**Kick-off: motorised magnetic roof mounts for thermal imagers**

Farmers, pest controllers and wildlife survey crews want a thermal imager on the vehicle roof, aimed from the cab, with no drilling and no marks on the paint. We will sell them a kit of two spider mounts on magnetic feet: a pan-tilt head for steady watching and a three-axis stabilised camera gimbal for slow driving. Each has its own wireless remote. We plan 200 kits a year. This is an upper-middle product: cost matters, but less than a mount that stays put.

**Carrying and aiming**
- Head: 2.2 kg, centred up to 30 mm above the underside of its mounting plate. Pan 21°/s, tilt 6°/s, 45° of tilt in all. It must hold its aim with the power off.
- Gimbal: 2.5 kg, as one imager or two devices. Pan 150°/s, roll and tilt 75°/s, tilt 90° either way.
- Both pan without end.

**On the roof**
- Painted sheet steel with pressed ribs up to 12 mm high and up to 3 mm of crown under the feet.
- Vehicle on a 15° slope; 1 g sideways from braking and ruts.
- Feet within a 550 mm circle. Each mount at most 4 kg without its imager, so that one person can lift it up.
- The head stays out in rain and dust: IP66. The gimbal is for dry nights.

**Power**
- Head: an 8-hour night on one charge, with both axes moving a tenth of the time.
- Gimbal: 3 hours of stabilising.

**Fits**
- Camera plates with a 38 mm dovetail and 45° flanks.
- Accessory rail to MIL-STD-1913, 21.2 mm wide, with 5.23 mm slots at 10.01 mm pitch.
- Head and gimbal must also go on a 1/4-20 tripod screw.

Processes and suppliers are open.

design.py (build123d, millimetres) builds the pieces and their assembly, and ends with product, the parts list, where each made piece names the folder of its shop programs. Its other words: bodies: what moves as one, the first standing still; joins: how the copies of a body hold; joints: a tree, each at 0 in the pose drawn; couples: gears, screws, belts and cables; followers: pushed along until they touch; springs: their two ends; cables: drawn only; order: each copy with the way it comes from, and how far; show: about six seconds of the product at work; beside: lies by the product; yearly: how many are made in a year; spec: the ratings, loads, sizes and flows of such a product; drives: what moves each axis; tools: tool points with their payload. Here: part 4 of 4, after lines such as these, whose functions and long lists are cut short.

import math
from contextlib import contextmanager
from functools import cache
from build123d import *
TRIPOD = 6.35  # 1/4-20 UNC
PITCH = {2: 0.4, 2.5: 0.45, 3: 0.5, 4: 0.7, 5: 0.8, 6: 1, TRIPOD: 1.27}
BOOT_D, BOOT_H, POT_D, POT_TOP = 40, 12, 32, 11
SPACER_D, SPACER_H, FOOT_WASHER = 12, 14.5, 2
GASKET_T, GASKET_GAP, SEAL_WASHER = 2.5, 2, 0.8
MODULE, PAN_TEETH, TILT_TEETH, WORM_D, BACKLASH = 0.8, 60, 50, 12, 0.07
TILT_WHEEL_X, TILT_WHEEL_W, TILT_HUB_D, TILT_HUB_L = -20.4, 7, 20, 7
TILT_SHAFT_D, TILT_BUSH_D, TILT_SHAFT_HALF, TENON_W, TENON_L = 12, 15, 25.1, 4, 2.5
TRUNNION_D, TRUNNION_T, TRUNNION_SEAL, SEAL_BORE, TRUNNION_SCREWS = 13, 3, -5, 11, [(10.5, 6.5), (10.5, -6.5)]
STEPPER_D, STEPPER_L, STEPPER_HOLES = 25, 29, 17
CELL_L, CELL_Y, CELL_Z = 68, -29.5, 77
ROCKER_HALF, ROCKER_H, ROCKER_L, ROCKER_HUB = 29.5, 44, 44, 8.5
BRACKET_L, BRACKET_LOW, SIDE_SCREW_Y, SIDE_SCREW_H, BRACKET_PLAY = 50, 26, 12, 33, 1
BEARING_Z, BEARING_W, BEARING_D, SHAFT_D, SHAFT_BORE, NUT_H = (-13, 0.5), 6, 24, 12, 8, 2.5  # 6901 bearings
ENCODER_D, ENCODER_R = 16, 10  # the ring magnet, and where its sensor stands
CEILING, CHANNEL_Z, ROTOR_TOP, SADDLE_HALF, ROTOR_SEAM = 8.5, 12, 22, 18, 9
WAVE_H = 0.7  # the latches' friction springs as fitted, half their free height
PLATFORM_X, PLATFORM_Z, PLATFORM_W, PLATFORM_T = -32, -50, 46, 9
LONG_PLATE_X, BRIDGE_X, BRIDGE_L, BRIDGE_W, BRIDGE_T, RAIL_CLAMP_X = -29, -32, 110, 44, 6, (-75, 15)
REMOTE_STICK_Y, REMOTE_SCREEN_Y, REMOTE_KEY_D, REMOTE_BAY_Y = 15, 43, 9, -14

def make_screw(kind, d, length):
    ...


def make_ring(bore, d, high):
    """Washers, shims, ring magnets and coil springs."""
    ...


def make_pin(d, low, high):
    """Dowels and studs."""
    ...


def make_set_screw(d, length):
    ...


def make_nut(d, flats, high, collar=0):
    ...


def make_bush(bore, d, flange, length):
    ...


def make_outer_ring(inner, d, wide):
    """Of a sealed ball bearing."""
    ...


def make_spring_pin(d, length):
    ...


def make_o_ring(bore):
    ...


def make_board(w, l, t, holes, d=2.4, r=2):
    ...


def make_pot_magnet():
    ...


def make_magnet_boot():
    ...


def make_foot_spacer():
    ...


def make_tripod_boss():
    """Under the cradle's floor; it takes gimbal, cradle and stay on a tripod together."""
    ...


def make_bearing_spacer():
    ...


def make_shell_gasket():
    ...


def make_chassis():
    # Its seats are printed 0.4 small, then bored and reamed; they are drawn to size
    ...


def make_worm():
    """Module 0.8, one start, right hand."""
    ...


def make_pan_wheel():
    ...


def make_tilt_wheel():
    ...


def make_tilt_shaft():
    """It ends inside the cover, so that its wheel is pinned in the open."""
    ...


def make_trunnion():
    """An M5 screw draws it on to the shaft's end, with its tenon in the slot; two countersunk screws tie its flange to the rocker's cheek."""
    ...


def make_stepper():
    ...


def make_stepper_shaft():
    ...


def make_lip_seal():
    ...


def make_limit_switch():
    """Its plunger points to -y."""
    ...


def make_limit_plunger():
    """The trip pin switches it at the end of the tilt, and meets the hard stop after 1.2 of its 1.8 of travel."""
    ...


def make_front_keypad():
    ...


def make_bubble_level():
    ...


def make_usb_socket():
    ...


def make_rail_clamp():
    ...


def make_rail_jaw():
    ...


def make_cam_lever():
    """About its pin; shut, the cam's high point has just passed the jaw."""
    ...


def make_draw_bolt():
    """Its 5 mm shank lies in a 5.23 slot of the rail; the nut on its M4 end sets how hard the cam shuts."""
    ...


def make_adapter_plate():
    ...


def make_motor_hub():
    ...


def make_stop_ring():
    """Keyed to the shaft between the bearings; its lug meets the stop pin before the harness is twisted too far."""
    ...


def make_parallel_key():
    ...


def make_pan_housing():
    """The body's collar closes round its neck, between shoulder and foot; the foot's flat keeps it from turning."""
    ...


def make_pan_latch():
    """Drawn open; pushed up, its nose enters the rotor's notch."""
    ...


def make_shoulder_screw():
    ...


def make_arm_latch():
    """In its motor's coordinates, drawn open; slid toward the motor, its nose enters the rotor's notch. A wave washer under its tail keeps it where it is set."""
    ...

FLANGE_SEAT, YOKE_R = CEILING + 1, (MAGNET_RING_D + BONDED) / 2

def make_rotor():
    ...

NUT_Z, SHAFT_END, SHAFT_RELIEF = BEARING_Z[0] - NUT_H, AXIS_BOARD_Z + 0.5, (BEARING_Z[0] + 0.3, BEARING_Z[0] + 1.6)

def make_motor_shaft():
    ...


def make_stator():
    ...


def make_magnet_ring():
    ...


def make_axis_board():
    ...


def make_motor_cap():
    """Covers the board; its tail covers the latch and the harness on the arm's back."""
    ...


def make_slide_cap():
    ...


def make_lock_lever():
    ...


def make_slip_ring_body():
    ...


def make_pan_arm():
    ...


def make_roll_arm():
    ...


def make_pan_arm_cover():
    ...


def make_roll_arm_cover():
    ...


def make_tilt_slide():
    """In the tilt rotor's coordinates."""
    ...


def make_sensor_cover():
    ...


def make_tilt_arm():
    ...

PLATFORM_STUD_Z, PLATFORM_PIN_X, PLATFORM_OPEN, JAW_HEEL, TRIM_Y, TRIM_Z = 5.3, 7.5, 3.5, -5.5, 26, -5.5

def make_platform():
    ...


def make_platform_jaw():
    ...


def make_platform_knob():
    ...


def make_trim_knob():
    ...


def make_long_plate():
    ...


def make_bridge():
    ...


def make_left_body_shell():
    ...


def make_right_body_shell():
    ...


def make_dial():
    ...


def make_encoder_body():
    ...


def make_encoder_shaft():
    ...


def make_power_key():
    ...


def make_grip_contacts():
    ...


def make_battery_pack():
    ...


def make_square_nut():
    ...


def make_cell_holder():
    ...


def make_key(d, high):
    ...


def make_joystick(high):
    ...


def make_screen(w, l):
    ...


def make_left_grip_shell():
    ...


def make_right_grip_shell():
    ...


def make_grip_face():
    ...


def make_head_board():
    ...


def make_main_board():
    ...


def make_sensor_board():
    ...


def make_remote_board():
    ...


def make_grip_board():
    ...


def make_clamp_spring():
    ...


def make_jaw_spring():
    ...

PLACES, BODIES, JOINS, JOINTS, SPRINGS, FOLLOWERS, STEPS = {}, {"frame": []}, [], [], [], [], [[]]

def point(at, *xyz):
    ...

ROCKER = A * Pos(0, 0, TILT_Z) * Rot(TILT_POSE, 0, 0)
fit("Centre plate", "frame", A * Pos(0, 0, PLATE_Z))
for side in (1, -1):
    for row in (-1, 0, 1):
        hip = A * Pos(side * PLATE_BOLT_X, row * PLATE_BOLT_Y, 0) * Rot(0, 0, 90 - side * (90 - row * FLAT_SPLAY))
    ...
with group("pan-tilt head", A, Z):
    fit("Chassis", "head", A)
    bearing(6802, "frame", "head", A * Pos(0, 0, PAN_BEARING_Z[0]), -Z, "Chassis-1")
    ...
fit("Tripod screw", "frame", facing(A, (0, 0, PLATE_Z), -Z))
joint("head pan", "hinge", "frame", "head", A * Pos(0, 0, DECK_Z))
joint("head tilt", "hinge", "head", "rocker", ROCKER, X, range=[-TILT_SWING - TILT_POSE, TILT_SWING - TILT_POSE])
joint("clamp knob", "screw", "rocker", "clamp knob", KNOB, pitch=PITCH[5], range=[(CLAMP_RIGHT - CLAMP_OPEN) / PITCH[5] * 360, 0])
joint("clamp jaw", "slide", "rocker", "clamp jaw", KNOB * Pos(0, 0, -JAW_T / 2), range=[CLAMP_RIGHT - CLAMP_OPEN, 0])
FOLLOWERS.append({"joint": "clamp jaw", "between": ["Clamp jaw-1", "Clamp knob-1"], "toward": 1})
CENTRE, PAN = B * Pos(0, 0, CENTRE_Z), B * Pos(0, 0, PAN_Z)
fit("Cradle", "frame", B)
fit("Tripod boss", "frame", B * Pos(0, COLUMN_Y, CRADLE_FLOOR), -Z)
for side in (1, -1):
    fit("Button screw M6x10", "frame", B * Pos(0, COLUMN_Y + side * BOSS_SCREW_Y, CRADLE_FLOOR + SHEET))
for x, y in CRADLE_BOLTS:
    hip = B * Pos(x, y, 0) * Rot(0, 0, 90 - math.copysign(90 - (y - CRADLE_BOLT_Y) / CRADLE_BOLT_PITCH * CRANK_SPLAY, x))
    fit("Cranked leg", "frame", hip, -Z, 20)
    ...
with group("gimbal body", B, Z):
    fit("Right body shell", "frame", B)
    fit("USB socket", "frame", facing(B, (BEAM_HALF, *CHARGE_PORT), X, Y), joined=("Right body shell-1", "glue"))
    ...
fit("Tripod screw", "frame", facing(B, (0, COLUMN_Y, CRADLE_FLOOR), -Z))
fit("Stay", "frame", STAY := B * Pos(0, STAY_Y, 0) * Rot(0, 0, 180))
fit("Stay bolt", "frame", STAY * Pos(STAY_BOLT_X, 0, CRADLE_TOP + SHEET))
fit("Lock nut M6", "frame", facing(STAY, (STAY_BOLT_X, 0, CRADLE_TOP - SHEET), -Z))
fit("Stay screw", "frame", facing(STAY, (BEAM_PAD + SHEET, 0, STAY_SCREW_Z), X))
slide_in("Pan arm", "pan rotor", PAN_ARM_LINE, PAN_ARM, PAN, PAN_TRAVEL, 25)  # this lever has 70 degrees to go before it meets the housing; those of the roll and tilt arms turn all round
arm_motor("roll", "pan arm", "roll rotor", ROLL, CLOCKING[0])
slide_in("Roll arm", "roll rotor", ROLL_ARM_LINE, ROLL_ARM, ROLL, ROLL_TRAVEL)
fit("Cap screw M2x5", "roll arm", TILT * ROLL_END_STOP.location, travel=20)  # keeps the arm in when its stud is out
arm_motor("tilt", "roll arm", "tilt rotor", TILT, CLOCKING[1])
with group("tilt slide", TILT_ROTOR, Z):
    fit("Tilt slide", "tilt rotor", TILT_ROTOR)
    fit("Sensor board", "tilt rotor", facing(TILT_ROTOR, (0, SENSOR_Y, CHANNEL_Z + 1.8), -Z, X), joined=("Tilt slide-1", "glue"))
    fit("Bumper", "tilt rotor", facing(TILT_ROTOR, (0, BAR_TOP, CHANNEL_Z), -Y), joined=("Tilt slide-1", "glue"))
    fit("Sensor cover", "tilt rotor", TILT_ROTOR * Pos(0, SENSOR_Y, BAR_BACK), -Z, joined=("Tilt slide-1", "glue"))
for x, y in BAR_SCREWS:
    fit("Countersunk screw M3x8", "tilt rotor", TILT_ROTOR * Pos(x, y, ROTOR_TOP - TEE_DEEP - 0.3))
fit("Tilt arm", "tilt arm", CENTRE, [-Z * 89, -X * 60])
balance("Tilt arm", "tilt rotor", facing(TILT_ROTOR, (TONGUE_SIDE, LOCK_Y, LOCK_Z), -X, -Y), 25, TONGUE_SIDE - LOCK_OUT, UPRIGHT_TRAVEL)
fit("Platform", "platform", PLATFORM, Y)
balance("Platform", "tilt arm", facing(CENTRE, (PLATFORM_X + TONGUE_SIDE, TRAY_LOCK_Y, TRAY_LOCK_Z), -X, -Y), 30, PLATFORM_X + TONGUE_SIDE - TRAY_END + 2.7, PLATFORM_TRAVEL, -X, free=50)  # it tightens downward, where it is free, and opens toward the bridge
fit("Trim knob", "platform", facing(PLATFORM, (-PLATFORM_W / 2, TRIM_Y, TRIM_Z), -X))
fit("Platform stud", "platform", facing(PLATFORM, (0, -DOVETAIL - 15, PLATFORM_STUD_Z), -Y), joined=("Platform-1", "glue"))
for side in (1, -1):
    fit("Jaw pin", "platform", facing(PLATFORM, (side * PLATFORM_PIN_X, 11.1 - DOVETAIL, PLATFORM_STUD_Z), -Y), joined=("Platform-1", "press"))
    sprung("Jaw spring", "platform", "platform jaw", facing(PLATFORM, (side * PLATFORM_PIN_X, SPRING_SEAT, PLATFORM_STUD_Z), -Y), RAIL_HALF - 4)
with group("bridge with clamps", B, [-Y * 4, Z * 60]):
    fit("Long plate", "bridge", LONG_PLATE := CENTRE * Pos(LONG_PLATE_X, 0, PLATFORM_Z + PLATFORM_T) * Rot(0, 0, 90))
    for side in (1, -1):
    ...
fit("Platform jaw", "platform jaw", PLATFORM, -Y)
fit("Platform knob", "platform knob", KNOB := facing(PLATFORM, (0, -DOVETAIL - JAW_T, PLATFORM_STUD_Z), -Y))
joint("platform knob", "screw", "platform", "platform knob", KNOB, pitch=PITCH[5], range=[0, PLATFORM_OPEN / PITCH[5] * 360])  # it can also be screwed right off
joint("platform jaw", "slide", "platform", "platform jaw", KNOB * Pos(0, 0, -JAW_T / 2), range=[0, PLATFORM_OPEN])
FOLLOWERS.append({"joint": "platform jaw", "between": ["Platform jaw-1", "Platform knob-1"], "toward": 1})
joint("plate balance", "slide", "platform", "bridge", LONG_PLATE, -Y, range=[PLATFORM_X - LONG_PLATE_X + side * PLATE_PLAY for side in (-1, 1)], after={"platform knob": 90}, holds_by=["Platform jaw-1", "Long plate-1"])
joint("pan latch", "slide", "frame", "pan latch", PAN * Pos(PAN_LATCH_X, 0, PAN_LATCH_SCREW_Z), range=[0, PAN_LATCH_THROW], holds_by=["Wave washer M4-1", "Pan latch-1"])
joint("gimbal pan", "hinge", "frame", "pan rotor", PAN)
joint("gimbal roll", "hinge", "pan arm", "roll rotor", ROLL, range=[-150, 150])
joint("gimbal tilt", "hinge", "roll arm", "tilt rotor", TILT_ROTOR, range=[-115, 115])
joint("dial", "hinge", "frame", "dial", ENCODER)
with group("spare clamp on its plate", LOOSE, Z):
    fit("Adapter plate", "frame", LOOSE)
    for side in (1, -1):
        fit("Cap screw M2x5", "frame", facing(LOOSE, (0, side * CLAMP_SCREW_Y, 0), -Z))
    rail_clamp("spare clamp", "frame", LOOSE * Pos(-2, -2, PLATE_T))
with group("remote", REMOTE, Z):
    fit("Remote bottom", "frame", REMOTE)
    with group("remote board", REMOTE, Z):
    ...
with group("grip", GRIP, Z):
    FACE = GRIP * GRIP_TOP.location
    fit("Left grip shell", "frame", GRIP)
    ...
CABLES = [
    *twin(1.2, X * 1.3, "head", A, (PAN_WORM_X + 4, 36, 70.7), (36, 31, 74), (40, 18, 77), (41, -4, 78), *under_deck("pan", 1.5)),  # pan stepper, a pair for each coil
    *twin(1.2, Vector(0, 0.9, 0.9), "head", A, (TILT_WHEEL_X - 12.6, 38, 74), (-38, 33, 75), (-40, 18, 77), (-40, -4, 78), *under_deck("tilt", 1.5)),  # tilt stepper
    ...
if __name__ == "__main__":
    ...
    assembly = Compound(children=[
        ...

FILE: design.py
        *[at * make_rail_clamp() for at in PLACES["Rail clamp"]],  # Rail clamp
        *[at * make_rail_jaw() for at in PLACES["Rail jaw"]],  # Rail jaw
        *[at * make_cam_lever() for at in PLACES["Cam lever"]],  # Cam lever
        *[at * make_adapter_plate() for at in PLACES["Adapter plate"]],  # Adapter plate
        *[at * make_pan_housing() for at in PLACES["Pan housing"]],  # Pan housing
        *[at * make_slide_cap() for at in PLACES["Slide cap"]],  # Slide cap
        *[at * make_lock_lever() for at in PLACES["Lock lever"]],  # Lock lever
        *[at * make_platform() for at in PLACES["Platform"]],  # Platform
        *[at * make_platform_jaw() for at in PLACES["Platform jaw"]],  # Platform jaw
        *[at * make_platform_knob() for at in PLACES["Platform knob"]],  # Platform knob
        *[at * make_trim_knob() for at in PLACES["Trim knob"]],  # Trim knob
        *[at * make_long_plate() for at in PLACES["Long plate"]],  # Long plate
        *[at * make_bridge() for at in PLACES["Bridge"]],  # Bridge
        *[at * make_tripod_boss() for at in PLACES["Tripod boss"]],  # Tripod boss
        *[at * make_dial() for at in PLACES["Dial"]],  # Dial
        *[at * make_motor_hub() for at in PLACES["Motor hub"]],  # Motor hub
        *[at * make_trunnion() for at in PLACES["Trunnion"]],  # Trunnion
        *[at * make_rotor() for at in PLACES["Rotor"]],  # Rotor
        *[at * make_pan_arm() for at in PLACES["Pan arm"]],  # Pan arm
        *[at * make_roll_arm() for at in PLACES["Roll arm"]],  # Roll arm
        *[at * make_tilt_slide() for at in PLACES["Tilt slide"]],  # Tilt slide
        *[at * make_tilt_arm() for at in PLACES["Tilt arm"]],  # Tilt arm
        *[at * make_arm_latch() for at in PLACES["Arm latch"]],  # Arm latch
        *[at * make_pan_latch() for at in PLACES["Pan latch"]],  # Pan latch
        *[at * make_pan_arm_cover() for at in PLACES["Pan arm cover"]],  # Pan arm cover
        *[at * make_roll_arm_cover() for at in PLACES["Roll arm cover"]],  # Roll arm cover
        *[at * make_sensor_cover() for at in PLACES["Sensor cover"]],  # Sensor cover
        *[at * make_bearing_spacer() for at in PLACES["Bearing spacer"]],  # Bearing spacer
        *[at * make_stop_ring() for at in PLACES["Stop ring"]],  # Stop ring
        *[at * make_chassis() for at in PLACES["Chassis"]],  # Chassis
        *[at * make_motor_cap() for at in PLACES["Motor cap"]],  # Motor cap
        *[at * make_left_body_shell() for at in PLACES["Left body shell"]],  # Left body shell
        *[at * make_right_body_shell() for at in PLACES["Right body shell"]],  # Right body shell
        *[at * make_left_grip_shell() for at in PLACES["Left grip shell"]],  # Left grip shell
        *[at * make_right_grip_shell() for at in PLACES["Right grip shell"]],  # Right grip shell
        *[at * make_grip_face() for at in PLACES["Grip face"]],  # Grip face
        *[at * make_foot_spacer() for at in PLACES["Foot spacer"]],  # Foot spacer
        *[at * make_draw_bolt() for at in PLACES["Draw bolt"]],  # Draw bolt
        *[at * make_tilt_shaft() for at in PLACES["Tilt shaft"]],  # Tilt shaft
        *[at * make_motor_shaft() for at in PLACES["Motor shaft"]],  # Motor shaft
        *[at * make_worm() for at in PLACES["Worm"]],  # Worm
        *[at * make_pan_wheel() for at in PLACES["Pan wheel"]],  # Pan wheel
        *[at * make_tilt_wheel() for at in PLACES["Tilt wheel"]],  # Tilt wheel
        *[at * make_clamp_spring() for at in PLACES["Clamp spring"]],  # Clamp spring
        *[at * make_jaw_spring() for at in PLACES["Jaw spring"]],  # Jaw spring
        *[at * make_shell_gasket() for at in PLACES["Shell gasket"]],  # Shell gasket
        *[at * make_axis_board() for at in PLACES["Axis board"]],  # Axis board
        *[at * make_head_board() for at in PLACES["Head board"]],  # Head board
        *[at * make_main_board() for at in PLACES["Main board"]],  # Main board
        *[at * make_sensor_board() for at in PLACES["Sensor board"]],  # Sensor board
        *[at * make_remote_board() for at in PLACES["Remote board"]],  # Remote board
        *[at * make_grip_board() for at in PLACES["Grip board"]],  # Grip board
        *[at * make_screw("ISO7380", 8, 20) for at in PLACES["Leg bolt"]],  # Leg bolt
        *[at * make_screw("ISO7380", 8, 16) for at in PLACES["Short leg bolt"]],  # Short leg bolt
        *[at * make_screw("ISO7380", 6, 25) for at in PLACES["Foot screw"]],  # Foot screw
        *[at * make_screw("ISO7380", 6, 16) for at in PLACES["Stay bolt"]],  # Stay bolt
        *[at * make_screw("ISO7380", 5, 10) for at in PLACES["Stay screw"]],  # Stay screw
        *[at * make_screw("ISO7380", 6, 10) for at in PLACES["Button screw M6x10"]],  # Button screw M6x10
        *[at * make_screw("ISO7380", 4, 8) for at in PLACES["Button screw M4x8"]],  # Button screw M4x8
        *[at * make_screw("ISO10642", 4, 20) for at in PLACES["Countersunk screw M4x20"]],  # Countersunk screw M4x20
        *[at * make_screw("ISO4762", 2.5, 6) for at in PLACES["Cap screw M2.5x6"]],  # Cap screw M2.5x6
        *[at * make_screw("ISO4762", 2, 12) for at in PLACES["Cap screw M2x12"]],  # Cap screw M2x12
        *[at * make_screw("ISO10642", 4, 12) for at in PLACES["Countersunk screw M4x12"]],  # Countersunk screw M4x12
        *[at * make_screw("ISO10642", 3, 8) for at in PLACES["Countersunk screw M3x8"]],  # Countersunk screw M3x8
        *[at * make_screw("ISO10642", 2.5, 5) for at in PLACES["Countersunk screw M2.5x5"]],  # Countersunk screw M2.5x5
        *[at * make_screw("ISO10642", 3, 25) for at in PLACES["Countersunk screw M3x25"]],  # Countersunk screw M3x25
        *[at * make_screw("ISO10642", 3, 12) for at in PLACES["Countersunk screw M3x12"]],  # Countersunk screw M3x12
        *[at * make_screw("ISO10642", 3, 6) for at in PLACES["Countersunk screw M3x6"]],  # Countersunk screw M3x6
        *[at * make_screw("ISO10642", 5, 20) for at in PLACES["Countersunk screw M5x20"]],  # Countersunk screw M5x20
        *[at * make_screw("ISO10642", 2.5, 8) for at in PLACES["Countersunk screw M2.5x8"]],  # Countersunk screw M2.5x8
        *[at * make_screw("ISO10642", 2, 6) for at in PLACES["Countersunk screw M2x6"]],  # Countersunk screw M2x6
        *[at * make_screw("ISO4762", 2.5, 8) for at in PLACES["Cap screw M2.5x8"]],  # Cap screw M2.5x8
        *[at * make_screw("ISO4762", 3, 6) for at in PLACES["Cap screw M3x6"]],  # Cap screw M3x6
        *[at * make_screw("ISO4762", 2, 10) for at in PLACES["Cap screw M2x10"]],  # Cap screw M2x10
        *[at * make_screw("ISO4762", 2, 5) for at in PLACES["Cap screw M2x5"]],  # Cap screw M2x5
        *[at * make_screw("TAPPING", 2.2, 6.5) for at in PLACES["Tapping screw 2.2x6.5"]],  # Tapping screw 2.2x6.5
        *[at * make_screw("TAPPING", 2.2, 9.5) for at in PLACES["Tapping screw 2.2x9.5"]],  # Tapping screw 2.2x9.5
        *[at * make_screw("TAPPING", 2.9, 13) for at in PLACES["Tapping screw 2.9x13"]],  # Tapping screw 2.9x13
        *[at * make_screw("TAPPING", 2.9, 16) for at in PLACES["Tapping screw 2.9x16"]],  # Tapping screw 2.9x16
        *[at * make_screw("ISO7380", TRIPOD, 11.1) for at in PLACES["Tripod screw"]],  # Tripod screw
        *[at * make_shoulder_screw() for at in PLACES["Shoulder screw"]],  # Shoulder screw
        *[at * make_set_screw(3, 4) for at in PLACES["Set screw M3x4"]],  # Set screw M3x4
        *[at * make_set_screw(3, 8) for at in PLACES["Set screw M3x8"]],  # Set screw M3x8
        *[at * make_set_screw(4, 20) for at in PLACES["Lock stud 20"]],  # Lock stud 20
        *[at * make_set_screw(4, 25) for at in PLACES["Lock stud 25"]],  # Lock stud 25
        *[at * make_set_screw(4, 30) for at in PLACES["Lock stud 30"]],  # Lock stud 30
        *[at * make_pin(5, -32, 0) for at in PLACES["Clamp stud"]],  # Clamp stud
        *[at * make_pin(5, -25, 0) for at in PLACES["Platform stud"]],  # Platform stud
        *[at * make_pin(3, 0, 22) for at in PLACES["Clamp pin"]],  # Clamp pin
        *[at * make_pin(2.5, 0, 16) for at in PLACES["Jaw pin"]],  # Jaw pin
        *[at * make_pin(3, 0, 10) for at in PLACES["Cam pin"]],  # Cam pin
        *[at * make_pin(3, 0, 20) for at in PLACES["Trip pin"]],  # Trip pin
        *[at * make_pin(3, 0, 5) for at in PLACES["Stop pin"]],  # Stop pin
        *[at * make_spring_pin(3, TILT_HUB_D) for at in PLACES["Spring pin"]],  # Spring pin
        *[at * make_parallel_key() for at in PLACES["Parallel key"]],  # Parallel key
        *[at * make_nut(8, 13, 6.8, 2.4) for at in PLACES["Lock nut M8"]],  # Lock nut M8
        *[at * make_nut(8, 13, 4.5, 2.2) for at in PLACES["Thin lock nut M8"]],  # Thin lock nut M8
        *[at * make_nut(6, 10, 5.2, 1.8) for at in PLACES["Lock nut M6"]],  # Lock nut M6
        *[at * make_nut(4, 7, 3.2, 1.8) for at in PLACES["Lock nut M4"]],  # Lock nut M4
        *[at * make_nut(4, 7, 2.2) for at in PLACES["Thin nut M4"]],  # Thin nut M4
        *[at * make_nut(4, 7, 8) for at in PLACES["Long nut M4"]],  # Long nut M4
        *[at * make_ring(3.2, 7, 0.5) for at in PLACES["Washer M3"]],  # Washer M3
        *[at * make_ring(3.2, 7, WAVE_H) for at in PLACES["Wave washer M3"]],  # Wave washer M3
        *[at * make_ring(4.3, 9, WAVE_H) for at in PLACES["Wave washer M4"]],  # Wave washer M4
        *[at * make_ring(3.2, 7, BRACKET_PLAY) for at in PLACES["Bracket shim"]],  # Bracket shim
        *[at * make_nut(2, 4, 1.6) for at in PLACES["Nut M2"]],  # Nut M2
        *[at * make_ring(2.2, 5, 0.3) for at in PLACES["Washer M2"]],  # Washer M2
        *[at * make_ring(2.95, 5.6, SEAL_WASHER) for at in PLACES["Sealing washer"]],  # Sealing washer
        *[at * make_ring(8.4, 16, 1.6) for at in PLACES["Black washer M8"]],  # Black washer M8
        *[at * make_ring(8.4, 16, 1.6) for at in PLACES["Washer M8"]],  # Washer M8
        *[at * make_ring(5, 6, -8) for at in PLACES["Insert M5"]],  # Insert M5
        *[at * make_ring(6.4, 18, 1.6) for at in PLACES["Shaft washer"]],  # Shaft washer
        *[at * make_ring(6.4, 13, FOOT_WASHER) for at in PLACES["Foot washer"]],  # Foot washer
        *[at * make_o_ring(SEAL_BORE) for at in PLACES["O-ring 11"]],  # O-ring 11
        *[at * make_nut(SHAFT_D, 15, NUT_H) for at in PLACES["Shaft nut"]],  # Shaft nut
        *[at * make_nut(7, 10, 2) for at in PLACES["Encoder nut"]],  # Encoder nut
        *[at * make_square_nut() for at in PLACES["Tripod nut"]],  # Tripod nut
        *[at * make_ring(SHAFT_D, 15.8, BEARING_W) for at in PLACES["Bearing 6901 inner"]],  # Bearing 6901 inner
        *[at * make_outer_ring(15.8, BEARING_D, BEARING_W) for at in PLACES["Bearing 6901 outer"]],  # Bearing 6901 outer
        *[at * make_ring(15, 17.9, 5) for at in PLACES["Bearing 6802 inner"]],  # Bearing 6802 inner
        *[at * make_outer_ring(17.9, 24, 5) for at in PLACES["Bearing 6802 outer"]],  # Bearing 6802 outer
        *[at * make_ring(4, 5.6, 4) for at in PLACES["Bearing 684 inner"]],  # Bearing 684 inner
        *[at * make_outer_ring(5.6, 9, 4) for at in PLACES["Bearing 684 outer"]],  # Bearing 684 outer
        *[at * make_bush(TILT_SHAFT_D, TILT_BUSH_D, 18, 5) for at in PLACES["Tilt bush 12"]],  # Tilt bush 12
        *[at * make_ring(3, 6.2, -5) for at in PLACES["Lead bush"]],  # Lead bush
        *[at * make_ring(6.6, 9.2, CHANNEL_Z - FLANGE_SEAT - 0.1) for at in PLACES["Rotor bush"]],  # Rotor bush
        *[at * make_ring(5.2, SHAFT_BORE + 0.2, 8) for at in PLACES["Coupling sleeve"]],  # Coupling sleeve
        *[at * make_pin(7, 0, 2) for at in PLACES["Bumper"]],  # Bumper
        *[at * make_lip_seal() for at in PLACES["Lip seal"]],  # Lip seal
        *[at * make_pot_magnet() for at in PLACES["Pot magnet"]],  # Pot magnet
        *[at * make_magnet_boot() for at in PLACES["Magnet boot"]],  # Magnet boot
        *[at * make_stepper() for at in PLACES["Pan stepper"]],  # Pan stepper
        *[at * make_stepper_shaft() for at in PLACES["Pan stepper shaft"]],  # Pan stepper shaft
        *[at * make_stepper() for at in PLACES["Tilt stepper"]],  # Tilt stepper
        *[at * make_stepper_shaft() for at in PLACES["Tilt stepper shaft"]],  # Tilt stepper shaft
        *[at * make_stator() for at in PLACES["Stator"]],  # Stator
        *[at * make_magnet_ring() for at in PLACES["Magnet ring"]],  # Magnet ring
        *[at * make_ring(10, ENCODER_D, NUT_Z - SHAFT_END) for at in PLACES["Encoder magnet"]],  # Encoder magnet
        *[at * make_slip_ring_body() for at in PLACES["Slip ring body"]],  # Slip ring body
        *[at * make_pin(5.46, 0, 24) for at in PLACES["Slip ring rotor"]],  # Slip ring rotor
        *[at * make_limit_switch() for at in PLACES["Limit switch"]],  # Limit switch
        *[at * make_limit_plunger() for at in PLACES["Limit plunger"]],  # Limit plunger
        *[at * make_pin(18.4, 0, CELL_L) for at in PLACES["Head cell"]],  # Head cell
        *[at * make_pin(18.4, 0, CELL_L) for at in PLACES["Grip cell"]],  # Grip cell
        *[at * make_battery_pack() for at in PLACES["Battery pack"]],  # Battery pack
        *[at * make_pin(10.3, 0, 44.3) for at in PLACES["AAA cell"]],  # AAA cell
        *[at * make_cell_holder() for at in PLACES["Cell holder"]],  # Cell holder
        *[at * make_front_keypad() for at in PLACES["Front keypad"]],  # Front keypad
        *[at * make_board(17.9, 8.9, 1, (), r=1.5) for at in PLACES["Head display"]],  # Head display
        *[at * make_bubble_level() for at in PLACES["Bubble level"]],  # Bubble level
        *[at * make_usb_socket() for at in PLACES["USB socket"]],  # USB socket
        *[at * make_encoder_body() for at in PLACES["Encoder body"]],  # Encoder body
        *[at * make_encoder_shaft() for at in PLACES["Encoder shaft"]],  # Encoder shaft
        *[at * make_power_key() for at in PLACES["Power key"]],  # Power key
        *[at * make_grip_contacts() for at in PLACES["Grip contacts"]],  # Grip contacts
        *[at * make_key(REMOTE_KEY_D, 10.3) for at in PLACES["Remote key"]],  # Remote key
        *[at * make_key(7.5, 8.5) for at in PLACES["Grip key"]],  # Grip key
        *[at * make_joystick(21) for at in PLACES["Remote joystick"]],  # Remote joystick
        *[at * make_joystick(13) for at in PLACES["Grip joystick"]],  # Grip joystick
        *[at * make_screen(26, 14) for at in PLACES["Remote screen"]],  # Remote screen
        *[at * make_screen(26, 26) for at in PLACES["Grip screen"]],  # Grip screen
    ])

STEEL, STAINLESS, SPRING = ("structural steel S355", "#393c3f paint"), ("stainless steel 303", "stainless steel"), ("stainless steel 304", "stainless steel")
ALLOY, ARM_ALLOY, COVER = (("aluminium " + grade, "#3a3d41 anodised aluminium") for grade in ("6061-T6", "7075-T6", "5052-H32"))
BARE_ALLOY, BRASS, NYLON = ("aluminium 7075-T6", "aluminium"), ("brass C360", "brass"), ("PA12", "#3a3d41 plastic")
GREY_STEEL, GREY_NYLON = ("structural steel S355", "#4c535a paint"), ("PA12", "#4f565e plastic")
GASKET, BOARD = ("silicone", "#454b52 rubber"), ("FR4", "green plastic")


def made(name, stuff, **more):
    return {"folder": name.lower().replace(" ", "_"), "material": stuff[0], "finish": stuff[1], **more}


def unit(name, material, finish, grams, **more):
    return {"bought": name, "material": material, "finish": finish, "grams": grams, **more}


def thread(male, d, start, end, pitch=None, y=0):
    return {"male": male, "d": d, "pitch": pitch or PITCH[d], "from": [0, y, start], "to": [0, y, end]}


product = {
    "name": "Magnetic spider roof mounts with pan-tilt head and three-axis gimbal",
    "yearly": 200,
    "pieces": {
        "Centre plate": made("Centre plate", GREY_STEEL),
        "Flat leg": made("Flat leg", GREY_STEEL),
        "Rocker": made("Rocker", GREY_STEEL),
        "Bracket": made("Bracket", GREY_STEEL),
        "Cranked leg": made("Cranked leg", STEEL),
        "Cradle": made("Cradle", STEEL),
        "Stay": made("Stay", STEEL),
        "Lower shell": made("Lower shell", GREY_NYLON),
        "Upper shell": made("Upper shell", GREY_NYLON),
        "Remote top": made("Remote top", GREY_NYLON),
        "Remote bottom": made("Remote bottom", GREY_NYLON),
        "Cell door": made("Cell door", GREY_NYLON),
        "Turntable": made("Turntable", ALLOY),
        "Clamp base": made("Clamp base", ALLOY),
        "Clamp jaw": made("Clamp jaw", ALLOY),
        "Clamp knob": made("Clamp knob", ALLOY),
        "Rail clamp": made("Rail clamp", ALLOY),
        "Rail jaw": made("Rail jaw", ALLOY),
        "Cam lever": made("Cam lever", ALLOY),
        "Adapter plate": made("Adapter plate", ALLOY),
        "Pan housing": made("Pan housing", ALLOY),
        "Slide cap": made("Slide cap", ALLOY),
        "Lock lever": made("Lock lever", ALLOY),
        "Platform": made("Platform", ALLOY, threads=[{"male": False, "d": 4, "pitch": 0.7, "from": [-PLATFORM_W / 2, TRIM_Y, TRIM_Z], "to": [8 - PLATFORM_W / 2, TRIM_Y, TRIM_Z]}]),
        "Platform jaw": made("Platform jaw", ALLOY),
        "Platform knob": made("Platform knob", ALLOY),
        "Trim knob": made("Trim knob", ALLOY, threads=[thread(True, 4, -7.5, -1.5)]),
        "Long plate": made("Long plate", ALLOY),
        "Bridge": made("Bridge", ALLOY),
        "Tripod boss": made("Tripod boss", ALLOY),
        "Dial": made("Dial", ALLOY),
        "Motor hub": made("Motor hub", ARM_ALLOY),
        "Trunnion": made("Trunnion", ARM_ALLOY),
        "Rotor": made("Rotor", ARM_ALLOY),
        "Pan arm": made("Pan arm", ARM_ALLOY),
        "Roll arm": made("Roll arm", ARM_ALLOY),
        "Tilt slide": made("Tilt slide", ARM_ALLOY),
        "Tilt arm": made("Tilt arm", ARM_ALLOY),
        "Arm latch": made("Arm latch", ARM_ALLOY),
        "Pan latch": made("Pan latch", ARM_ALLOY),
        "Pan arm cover": made("Pan arm cover", COVER),
        "Roll arm cover": made("Roll arm cover", COVER),
        "Sensor cover": made("Sensor cover", COVER),
        "Bearing spacer": made("Bearing spacer", BARE_ALLOY),
        "Stop ring": made("Stop ring", BARE_ALLOY),
        "Chassis": made("Chassis", NYLON),
        "Motor cap": made("Motor cap", NYLON),
        "Left body shell": made("Left body shell", NYLON),
        "Right body shell": made("Right body shell", NYLON),
        "Left grip shell": made("Left grip shell", NYLON),
        "Right grip shell": made("Right grip shell", NYLON),
        "Grip face": made("Grip face", NYLON),
        "Foot spacer": made("Foot spacer", STAINLESS),
        "Draw bolt": made("Draw bolt", STAINLESS),
        "Tilt shaft": made("Tilt shaft", STAINLESS),
        "Motor shaft": made("Motor shaft", STAINLESS),
        "Worm": made("Worm", STAINLESS),
        "Pan wheel": made("Pan wheel", BRASS),
        "Tilt wheel": made("Tilt wheel", BRASS),
        "Clamp spring": made("Clamp spring", SPRING),
        "Jaw spring": made("Jaw spring", SPRING),
        "Shell gasket": made("Shell gasket", GASKET),
        "Axis board": made("Axis board", BOARD),
        "Head board": made("Head board", BOARD),
        "Main board": made("Main board", BOARD),
        "Sensor board": made("Sensor board", BOARD),
        "Remote board": made("Remote board", BOARD),
        "Grip board": made("Grip board", BOARD),
        "Leg bolt": {"bought": "ISO7380 M8x20", "finish": "stainless steel"},
        "Short leg bolt": {"bought": "ISO7380 M8x16", "finish": "stainless steel"},
        "Foot screw": {"bought": "ISO7380 M6x25", "finish": "stainless steel"},
        "Stay bolt": {"bought": "ISO7380 M6x16", "finish": "stainless steel"},
        "Stay screw": {"bought": "ISO7380 M5x10", "finish": "stainless steel"},
        "Button screw M6x10": {"bought": "ISO7380 M6x10", "finish": "stainless steel"},
        "Button screw M4x8": {"bought": "ISO7380 M4x8", "finish": "stainless steel"},
        "Countersunk screw M4x20": {"bought": "ISO10642 M4x20", "finish": "blackened steel"},
        "Cap screw M2.5x6": {"bought": "ISO4762 M2.5x6", "finish": "stainless steel"},
        "Cap screw M2x12": {"bought": "ISO4762 M2x12", "finish": "stainless steel"},
        "Countersunk screw M4x12": {"bought": "ISO10642 M4x12", "finish": "blackened steel"},
        "Countersunk screw M3x8": {"bought": "ISO10642 M3x8", "finish": "blackened steel"},
        "Countersunk screw M2.5x5": {"bought": "ISO10642 M2.5x5", "finish": "blackened steel"},
        "Countersunk screw M3x25": {"bought": "ISO10642 M3x25", "finish": "blackened steel"},
        "Countersunk screw M3x12": {"bought": "ISO10642 M3x12", "finish": "blackened steel"},
        "Countersunk screw M3x6": {"bought": "ISO10642 M3x6", "finish": "blackened steel"},
        "Countersunk screw M5x20": {"bought": "ISO10642 M5x20", "finish": "blackened steel"},
        "Countersunk screw M2.5x8": {"bought": "ISO10642 M2.5x8", "finish": "blackened steel"},
        "Countersunk screw M2x6": {"bought": "ISO10642 M2x6", "finish": "blackened steel"},
        "Cap screw M2.5x8": {"bought": "ISO4762 M2.5x8", "finish": "stainless steel"},
        "Cap screw M3x6": {"bought": "ISO4762 M3x6", "finish": "stainless steel"},
        "Cap screw M2x10": {"bought": "ISO4762 M2x10", "finish": "blackened steel"},
        "Cap screw M2x5": {"bought": "ISO4762 M2x5", "finish": "stainless steel"},
        "Tapping screw 2.2x6.5": {"bought": "TAPPING 2.2x6.5", "finish": "stainless steel"},
        "Tapping screw 2.2x9.5": {"bought": "TAPPING 2.2x9.5", "finish": "stainless steel"},
        "Tapping screw 2.9x13": {"bought": "TAPPING 2.9x13", "finish": "stainless steel"},
        "Tapping screw 2.9x16": {"bought": "TAPPING 2.9x16", "finish": "stainless steel"},
        "Tripod screw": unit("button head screw 1/4-20 UNC x 7/16", "stainless steel 304", "stainless steel", 4, threads=[thread(True, TRIPOD, 0, -11.1)]),
        "Shoulder screw": unit("shoulder screw 4 x 4, M3, 12.9", "alloy steel 12.9", "blackened steel", 1.4, threads=[thread(True, 3, -1, -5)]),
        "Set screw M3x4": {"bought": "ISO4026 M3x4", "finish": "blackened steel"},
        "Set screw M3x8": {"bought": "ISO4026 M3x8", "finish": "blackened steel"},
        "Lock stud 20": {"bought": "ISO4026 M4x20", "finish": "blackened steel"},
        "Lock stud 25": {"bought": "ISO4026 M4x25", "finish": "blackened steel"},
        "Lock stud 30": {"bought": "ISO4026 M4x30", "finish": "blackened steel"},
        "Clamp stud": {"bought": "ROD M5x32", "finish": "stainless steel"},
        "Platform stud": {"bought": "ROD M5x25", "finish": "stainless steel"},
        "Clamp pin": {"bought": "ISO2338 3x22", "finish": "stainless steel"},
        "Jaw pin": {"bought": "ISO2338 2.5x16", "finish": "stainless steel"},
        "Cam pin": {"bought": "ISO2338 3x10", "finish": "stainless steel"},
        "Trip pin": {"bought": "ISO2338 3x20", "finish": "stainless steel"},
        "Stop pin": {"bought": "ISO2338 3x5", "finish": "stainless steel"},
        "Spring pin": unit("slotted spring pin ISO 8752 3 x 20, heavy duty, 6.32 kN", "steel", "blackened steel", 0.7),
        "Parallel key": unit("parallel key DIN 6885 A 2 x 2 x 6", "steel", "steel", 0.2),
        "Lock nut M8": {"bought": "ISO7040 M8", "finish": "stainless steel"},
        "Thin lock nut M8": unit("thin lock nut ISO 10511 M8", "stainless steel 304", "stainless steel", 4.3, threads=[thread(False, 8, 0, 4.5, 1.25)]),
        "Lock nut M6": {"bought": "ISO7040 M6", "finish": "stainless steel"},
        "Lock nut M4": {"bought": "ISO10511 M4", "finish": "blackened steel"},
        "Thin nut M4": {"bought": "ISO4035 M4", "finish": "blackened steel"},
        "Long nut M4": unit("hexagon spacer nut M4 x 8, tapped through", "steel", "blackened steel", 1.9, threads=[thread(False, 4, 0, 8)]),
        "Washer M3": {"bought": "ISO7089 M3", "finish": "stainless steel"},
        "Wave washer M3": unit("light wave spring 3.2 x 7, 1.4 free, 8 N at 0.7", "stainless spring steel 301", "stainless steel", 0.03),
        "Wave washer M4": unit("light wave spring 4.3 x 9, 1.4 free, 8 N at 0.7", "stainless spring steel 301", "stainless steel", 0.05),
        "Bracket shim": unit("shim washer 3.2 x 7 x 1", "stainless steel 304", "stainless steel", 0.2),
        "Nut M2": {"bought": "ISO4032 M2", "finish": "stainless steel"},
        "Washer M2": {"bought": "ISO7089 M2", "finish": "stainless steel"},
        "Sealing washer": unit("nylon sealing washer 3 x 5.6 x 0.8", "PA6", "black plastic", 0.02),
        "Black washer M8": {"bought": "ISO7089 M8", "finish": "blackened steel"},
        "Washer M8": {"bought": "ISO7089 M8", "finish": "stainless steel"},
        "Insert M5": {"bought": "INSERT M5x8", "finish": "brass"},
        "Shaft washer": unit("large washer ISO 7093 M6", "stainless steel 304", "stainless steel", 2.8),
        "Foot washer": unit("black steel washer 6.4 x 13 x 2", "steel", "blackened steel", 1.6),
        "O-ring 11": {"bought": "ORING 11x1.5", "finish": "black rubber"},
        "Shaft nut": unit("brass panel nut M12 x 0.75, 15 across flats", "brass", "brass", 1.7, threads=[thread(False, SHAFT_D, 0, NUT_H, 0.75)]),
        "Encoder nut": unit("panel nut M7 x 0.75", "steel", "zinc steel", 0.8, threads=[thread(False, 7, 0, 2, 0.75)]),
        "Tripod nut": unit("square nut 1/4-20 UNC", "steel", "zinc steel", 4, threads=[thread(False, TRIPOD, 0, 5.5)]),
        "Bearing 6901 inner": {"bought": "BEARING 6901", "finish": "steel"},
        "Bearing 6901 outer": {"bought": "BEARING 6901", "finish": "steel"},
        "Bearing 6802 inner": {"bought": "BEARING 6802", "finish": "steel"},
        "Bearing 6802 outer": {"bought": "BEARING 6802", "finish": "steel"},
        "Bearing 684 inner": {"bought": "BEARING 684", "finish": "steel"},
        "Bearing 684 outer": {"bought": "BEARING 684", "finish": "steel"},
        "Tilt bush 12": unit("flanged sintered bush 12 x 15 x 6", "sintered bronze", "bronze", 3.2),
        "Lead bush": unit("slit silicone sleeve 3 x 6.2, 5 long", "silicone", "black rubber", 0.1),
        "Rotor bush": unit("slit silicone sleeve 6.6 x 9.2, 2.4 long", "silicone", "black rubber", 0.1),
        "Coupling sleeve": unit("silicone tube 5.2 x 8.2, 8 long", "silicone", "black rubber", 0.3),
        "Bumper": unit("self-adhesive rubber bumper 7 x 2", "rubber EPDM", "black rubber", 0.1),
        "Lip seal": unit("shaft seal 30 x 37 x 4, NBR", "rubber NBR", "black rubber", 2),
        "Pot magnet": unit("neodymium pot magnet 32 x 10, M6, 340 N, in a rubber boot 40", "steel", "nickel", 55, threads=[thread(False, 6, POT_TOP, 1)]),
        "Magnet boot": unit("neodymium pot magnet 32 x 10, M6, 340 N, in a rubber boot 40", "rubber EPDM", "#303236 rubber", 7),
        "Pan stepper": unit("geared stepper motor 25 mm, 18 degrees, 5 V, 10 ohm, 3 mH, 12 mN m/A, 1:10, D shaft 4 x 34", "steel", "zinc steel", 62, threads=[thread(False, 2.5, 0, -5, y=side * STEPPER_HOLES / 2) for side in (1, -1)]),
        "Pan stepper shaft": unit("geared stepper motor 25 mm, 18 degrees, 5 V, 10 ohm, 3 mH, 12 mN m/A, 1:10, D shaft 4 x 34", "steel", "steel", 4),
        "Tilt stepper": unit("geared stepper motor 25 mm, 18 degrees, 5 V, 10 ohm, 3 mH, 12 mN m/A, 1:40, D shaft 4 x 34", "steel", "zinc steel", 64, threads=[thread(False, 2.5, 0, -5, y=side * STEPPER_HOLES / 2) for side in (1, -1)]),

        "Tilt stepper shaft": unit("geared stepper motor 25 mm, 18 degrees, 5 V, 10 ohm, 3 mH, 12 mN m/A, 1:40, D shaft 4 x 34", "steel", "steel", 4),
        "Stator": unit("frameless outer-rotor gimbal motor 50 x 10, bore 27, 12 slots, 14 poles, 14.8 V, 0.4 N m, 1 N m at 2.4 A", "electrical steel M270-35A", "copper", 62),
        "Magnet ring": unit("frameless outer-rotor gimbal motor 50 x 10, bore 27, 12 slots, 14 poles, 14.8 V, 0.4 N m, 1 N m at 2.4 A", "steel", "nickel", 33),
        "Encoder magnet": unit("diametric ring magnet 16 x 10 x 2.5, N42", "steel", "nickel", 2.3),
        "Slip ring body": unit("capsule slip ring 12.5, 8 ways, 2 A each, with plugs", "ABS", "black plastic", 5),
        "Slip ring rotor": unit("capsule slip ring 12.5, 8 ways, 2 A each, with plugs", "ABS", "black plastic", 1),
        "Limit switch": unit("sealed subminiature microswitch 13 x 6, 1.8 travel, 2 A", "PBT-GF30", "black plastic", 0.5),
        "Limit plunger": unit("sealed subminiature microswitch 13 x 6, 1.8 travel, 2 A", "PBT-GF30", "red plastic", 0.1),
        "Head cell": unit("protected 18650 lithium-ion cell 3.7 V 2000 mAh with thermistor and leads", "steel", "#2f7fd0 plastic", 45),
        "Grip cell": unit("protected 18650 lithium-ion cell 3.7 V 2000 mAh with thermistor and leads, for the grip", "steel", "#2f7fd0 plastic", 45),
        "Battery pack": unit("lithium-ion pack 4 x 18650, 14.8 V 2500 mAh, 8 A, with protection, thermistor and USB-C charger", "steel", "#2f7fd0 plastic", 195),
        "AAA cell": {"bought": "CELL AAA", "finish": "nickel"},
        "Cell holder": unit("battery holder 2 x AAA with spring contacts and board pins", "PA6", "black plastic", 5),
        "Front keypad": unit("sealed membrane keypad, three dome keys, flat tail", "PET", "#3c4149 plastic", 2),
        "Head display": unit("chip-on-glass I2C display 18 x 9 x 1, 3.3 V, flat tail", "glass", "#b9c0c4 plastic", 0.2),
        "Bubble level": unit("bubble level 15 x 14 in a half-round housing", "acrylic", "#4a4f56 plastic", 1.5),
        "USB socket": unit("sealed USB-C panel socket 5 V 2 A with silicone cap", "PA6", "black plastic", 2),
        "Encoder body": unit("rotary encoder 12 mm, M7 bush, D shaft 6", "zinc", "zinc steel", 3, threads=[thread(True, 7, 5, 0, 0.75)]),
        "Encoder shaft": unit("rotary encoder 12 mm, M7 bush, D shaft 6", "zinc", "zinc steel", 2),
        "Power key": unit("latching panel push button 7 mm, 24 V 0.5 A", "PA6", "#2b2d30 plastic", 1.5),
        "Grip contacts": unit("spring contact block, 6 pins, 2 A", "PA6", "gold", 0.6),
        "Remote key": unit("tact switch 6 x 6 with round cap 9", "ABS", "#c5cacd plastic", 0.6),
        "Grip key": unit("tact switch 6 x 6 with round cap 7.5", "ABS", "#2b2d30 plastic", 0.5),
        "Remote joystick": unit("two-axis thumb joystick 16 x 16, 10k, cap 16", "ABS", "#33373c plastic", 4),
        "Grip joystick": unit("two-axis thumb joystick 16 x 16, 10k, cap 10", "ABS", "#4a4f56 plastic", 3),
        "Remote screen": unit("I2C display module 26 x 14 with cover glass, 3.3 V", "glass", "#14161c plastic", 2),
        "Grip screen": unit("I2C OLED module 26 x 26 with cover glass, 3.3 V", "glass", "#26292b plastic", 3),
    },
    "bodies": BODIES,
    "joins": JOINS,
    "joints": sorted(JOINTS, key=lambda j: j["name"] not in ("head pan", "head tilt", "gimbal pan", "gimbal roll", "gimbal tilt")),
    "couples": [{"follows": "pan worm", "drive": "head pan", "ratio": PAN_TEETH, "between": ["Worm-1", "Pan wheel-1"]},
                {"follows": "tilt worm", "drive": "head tilt", "ratio": -TILT_TEETH, "between": ["Worm-2", "Tilt wheel-1"]}],
    "followers": FOLLOWERS,
    "springs": SPRINGS,
    # At 700 steps a second (220 rad/s) a stepper's 2.7 V of back EMF leave it 0.35 A and 4.2 mN m from the 5 V rail, 0.9 W; when slow it gives 6.8 mN m at 0.4 A a coil.
    # The gearboxes (1:10, 1:40) pass 75 and 65 %, the worms 37 % in PTFE grease with their thrust on ball bearings: pan 0.7 and 1.1 N m, tilt 2 and 3.3 N m.
    "drives": [{"joint": "head pan", "by": ["Pan stepper-1", "Pan stepper shaft-1"], "rated": 0.55, "peak": 1, "speed": 21},
               {"joint": "head tilt", "by": ["Tilt stepper-1", "Tilt stepper shaft-1"], "rated": 1.7, "peak": 2.9, "speed": 6},
               {"joint": "gimbal pan", "by": ["Stator-1", "Magnet ring-1"], "rated": 0.4, "peak": 1, "speed": 150},
               {"joint": "gimbal roll", "by": ["Stator-2", "Magnet ring-2"], "rated": 0.4, "peak": 1, "speed": 75},
               {"joint": "gimbal tilt", "by": ["Stator-3", "Magnet ring-3"], "rated": 0.4, "peak": 1, "speed": 75}],
    # The gimbal carries 2.5 kg in its two rail clamps, and five slides bring the load on to the axes, as direct drives need. They balance a pair of up to 1.25 kg each,
    # or one imager of 1 to 2.5 kg in the inner clamp (for 2.5 kg: plate -9, roll arm -11, pan arm -11.5); the outer clamp takes 0.8 kg alone.
    "tools": [{"on": "Clamp base-1", "at": point(ROCKER, 0, 0, ROCKER_H + 50), "payload_kg": 2.2},
              *({"on": "Bridge-1", "at": point(CENTRE, x, 0, 8), "payload_kg": kg} for x, kg in zip(RAIL_CLAMP_X, (0.7, 1.8)))],
    "cables": CABLES,
    "order": STEPS[0],
    "beside": ["Adapter plate-1", "Remote bottom-1", "Left grip shell-1"],
    "show": [{"move": {"head pan": 40, "head tilt": -22, "gimbal pan": 50, "gimbal tilt": 25}, "seconds": 1.5},
             {"move": {"head pan": -40, "head tilt": -48, "gimbal pan": -60, "gimbal tilt": -30, "gimbal roll": 25}, "seconds": 2},
             {"move": {"head pan": -15, "head tilt": 4, "gimbal pan": -20, "gimbal tilt": 15, "gimbal roll": -25}, "seconds": 1.5},
             {"move": {"head pan": 0, "head tilt": 0, "gimbal pan": 0, "gimbal tilt": 0, "gimbal roll": 0}, "seconds": 1}],
    "spec": {"grams": 6080, "volts": 14.8, "mates": [["Turntable-1", "1/4-20"], ["Adapter plate-1", "1/4-20"], ["Tripod boss-1", "1/4-20"]]},
}
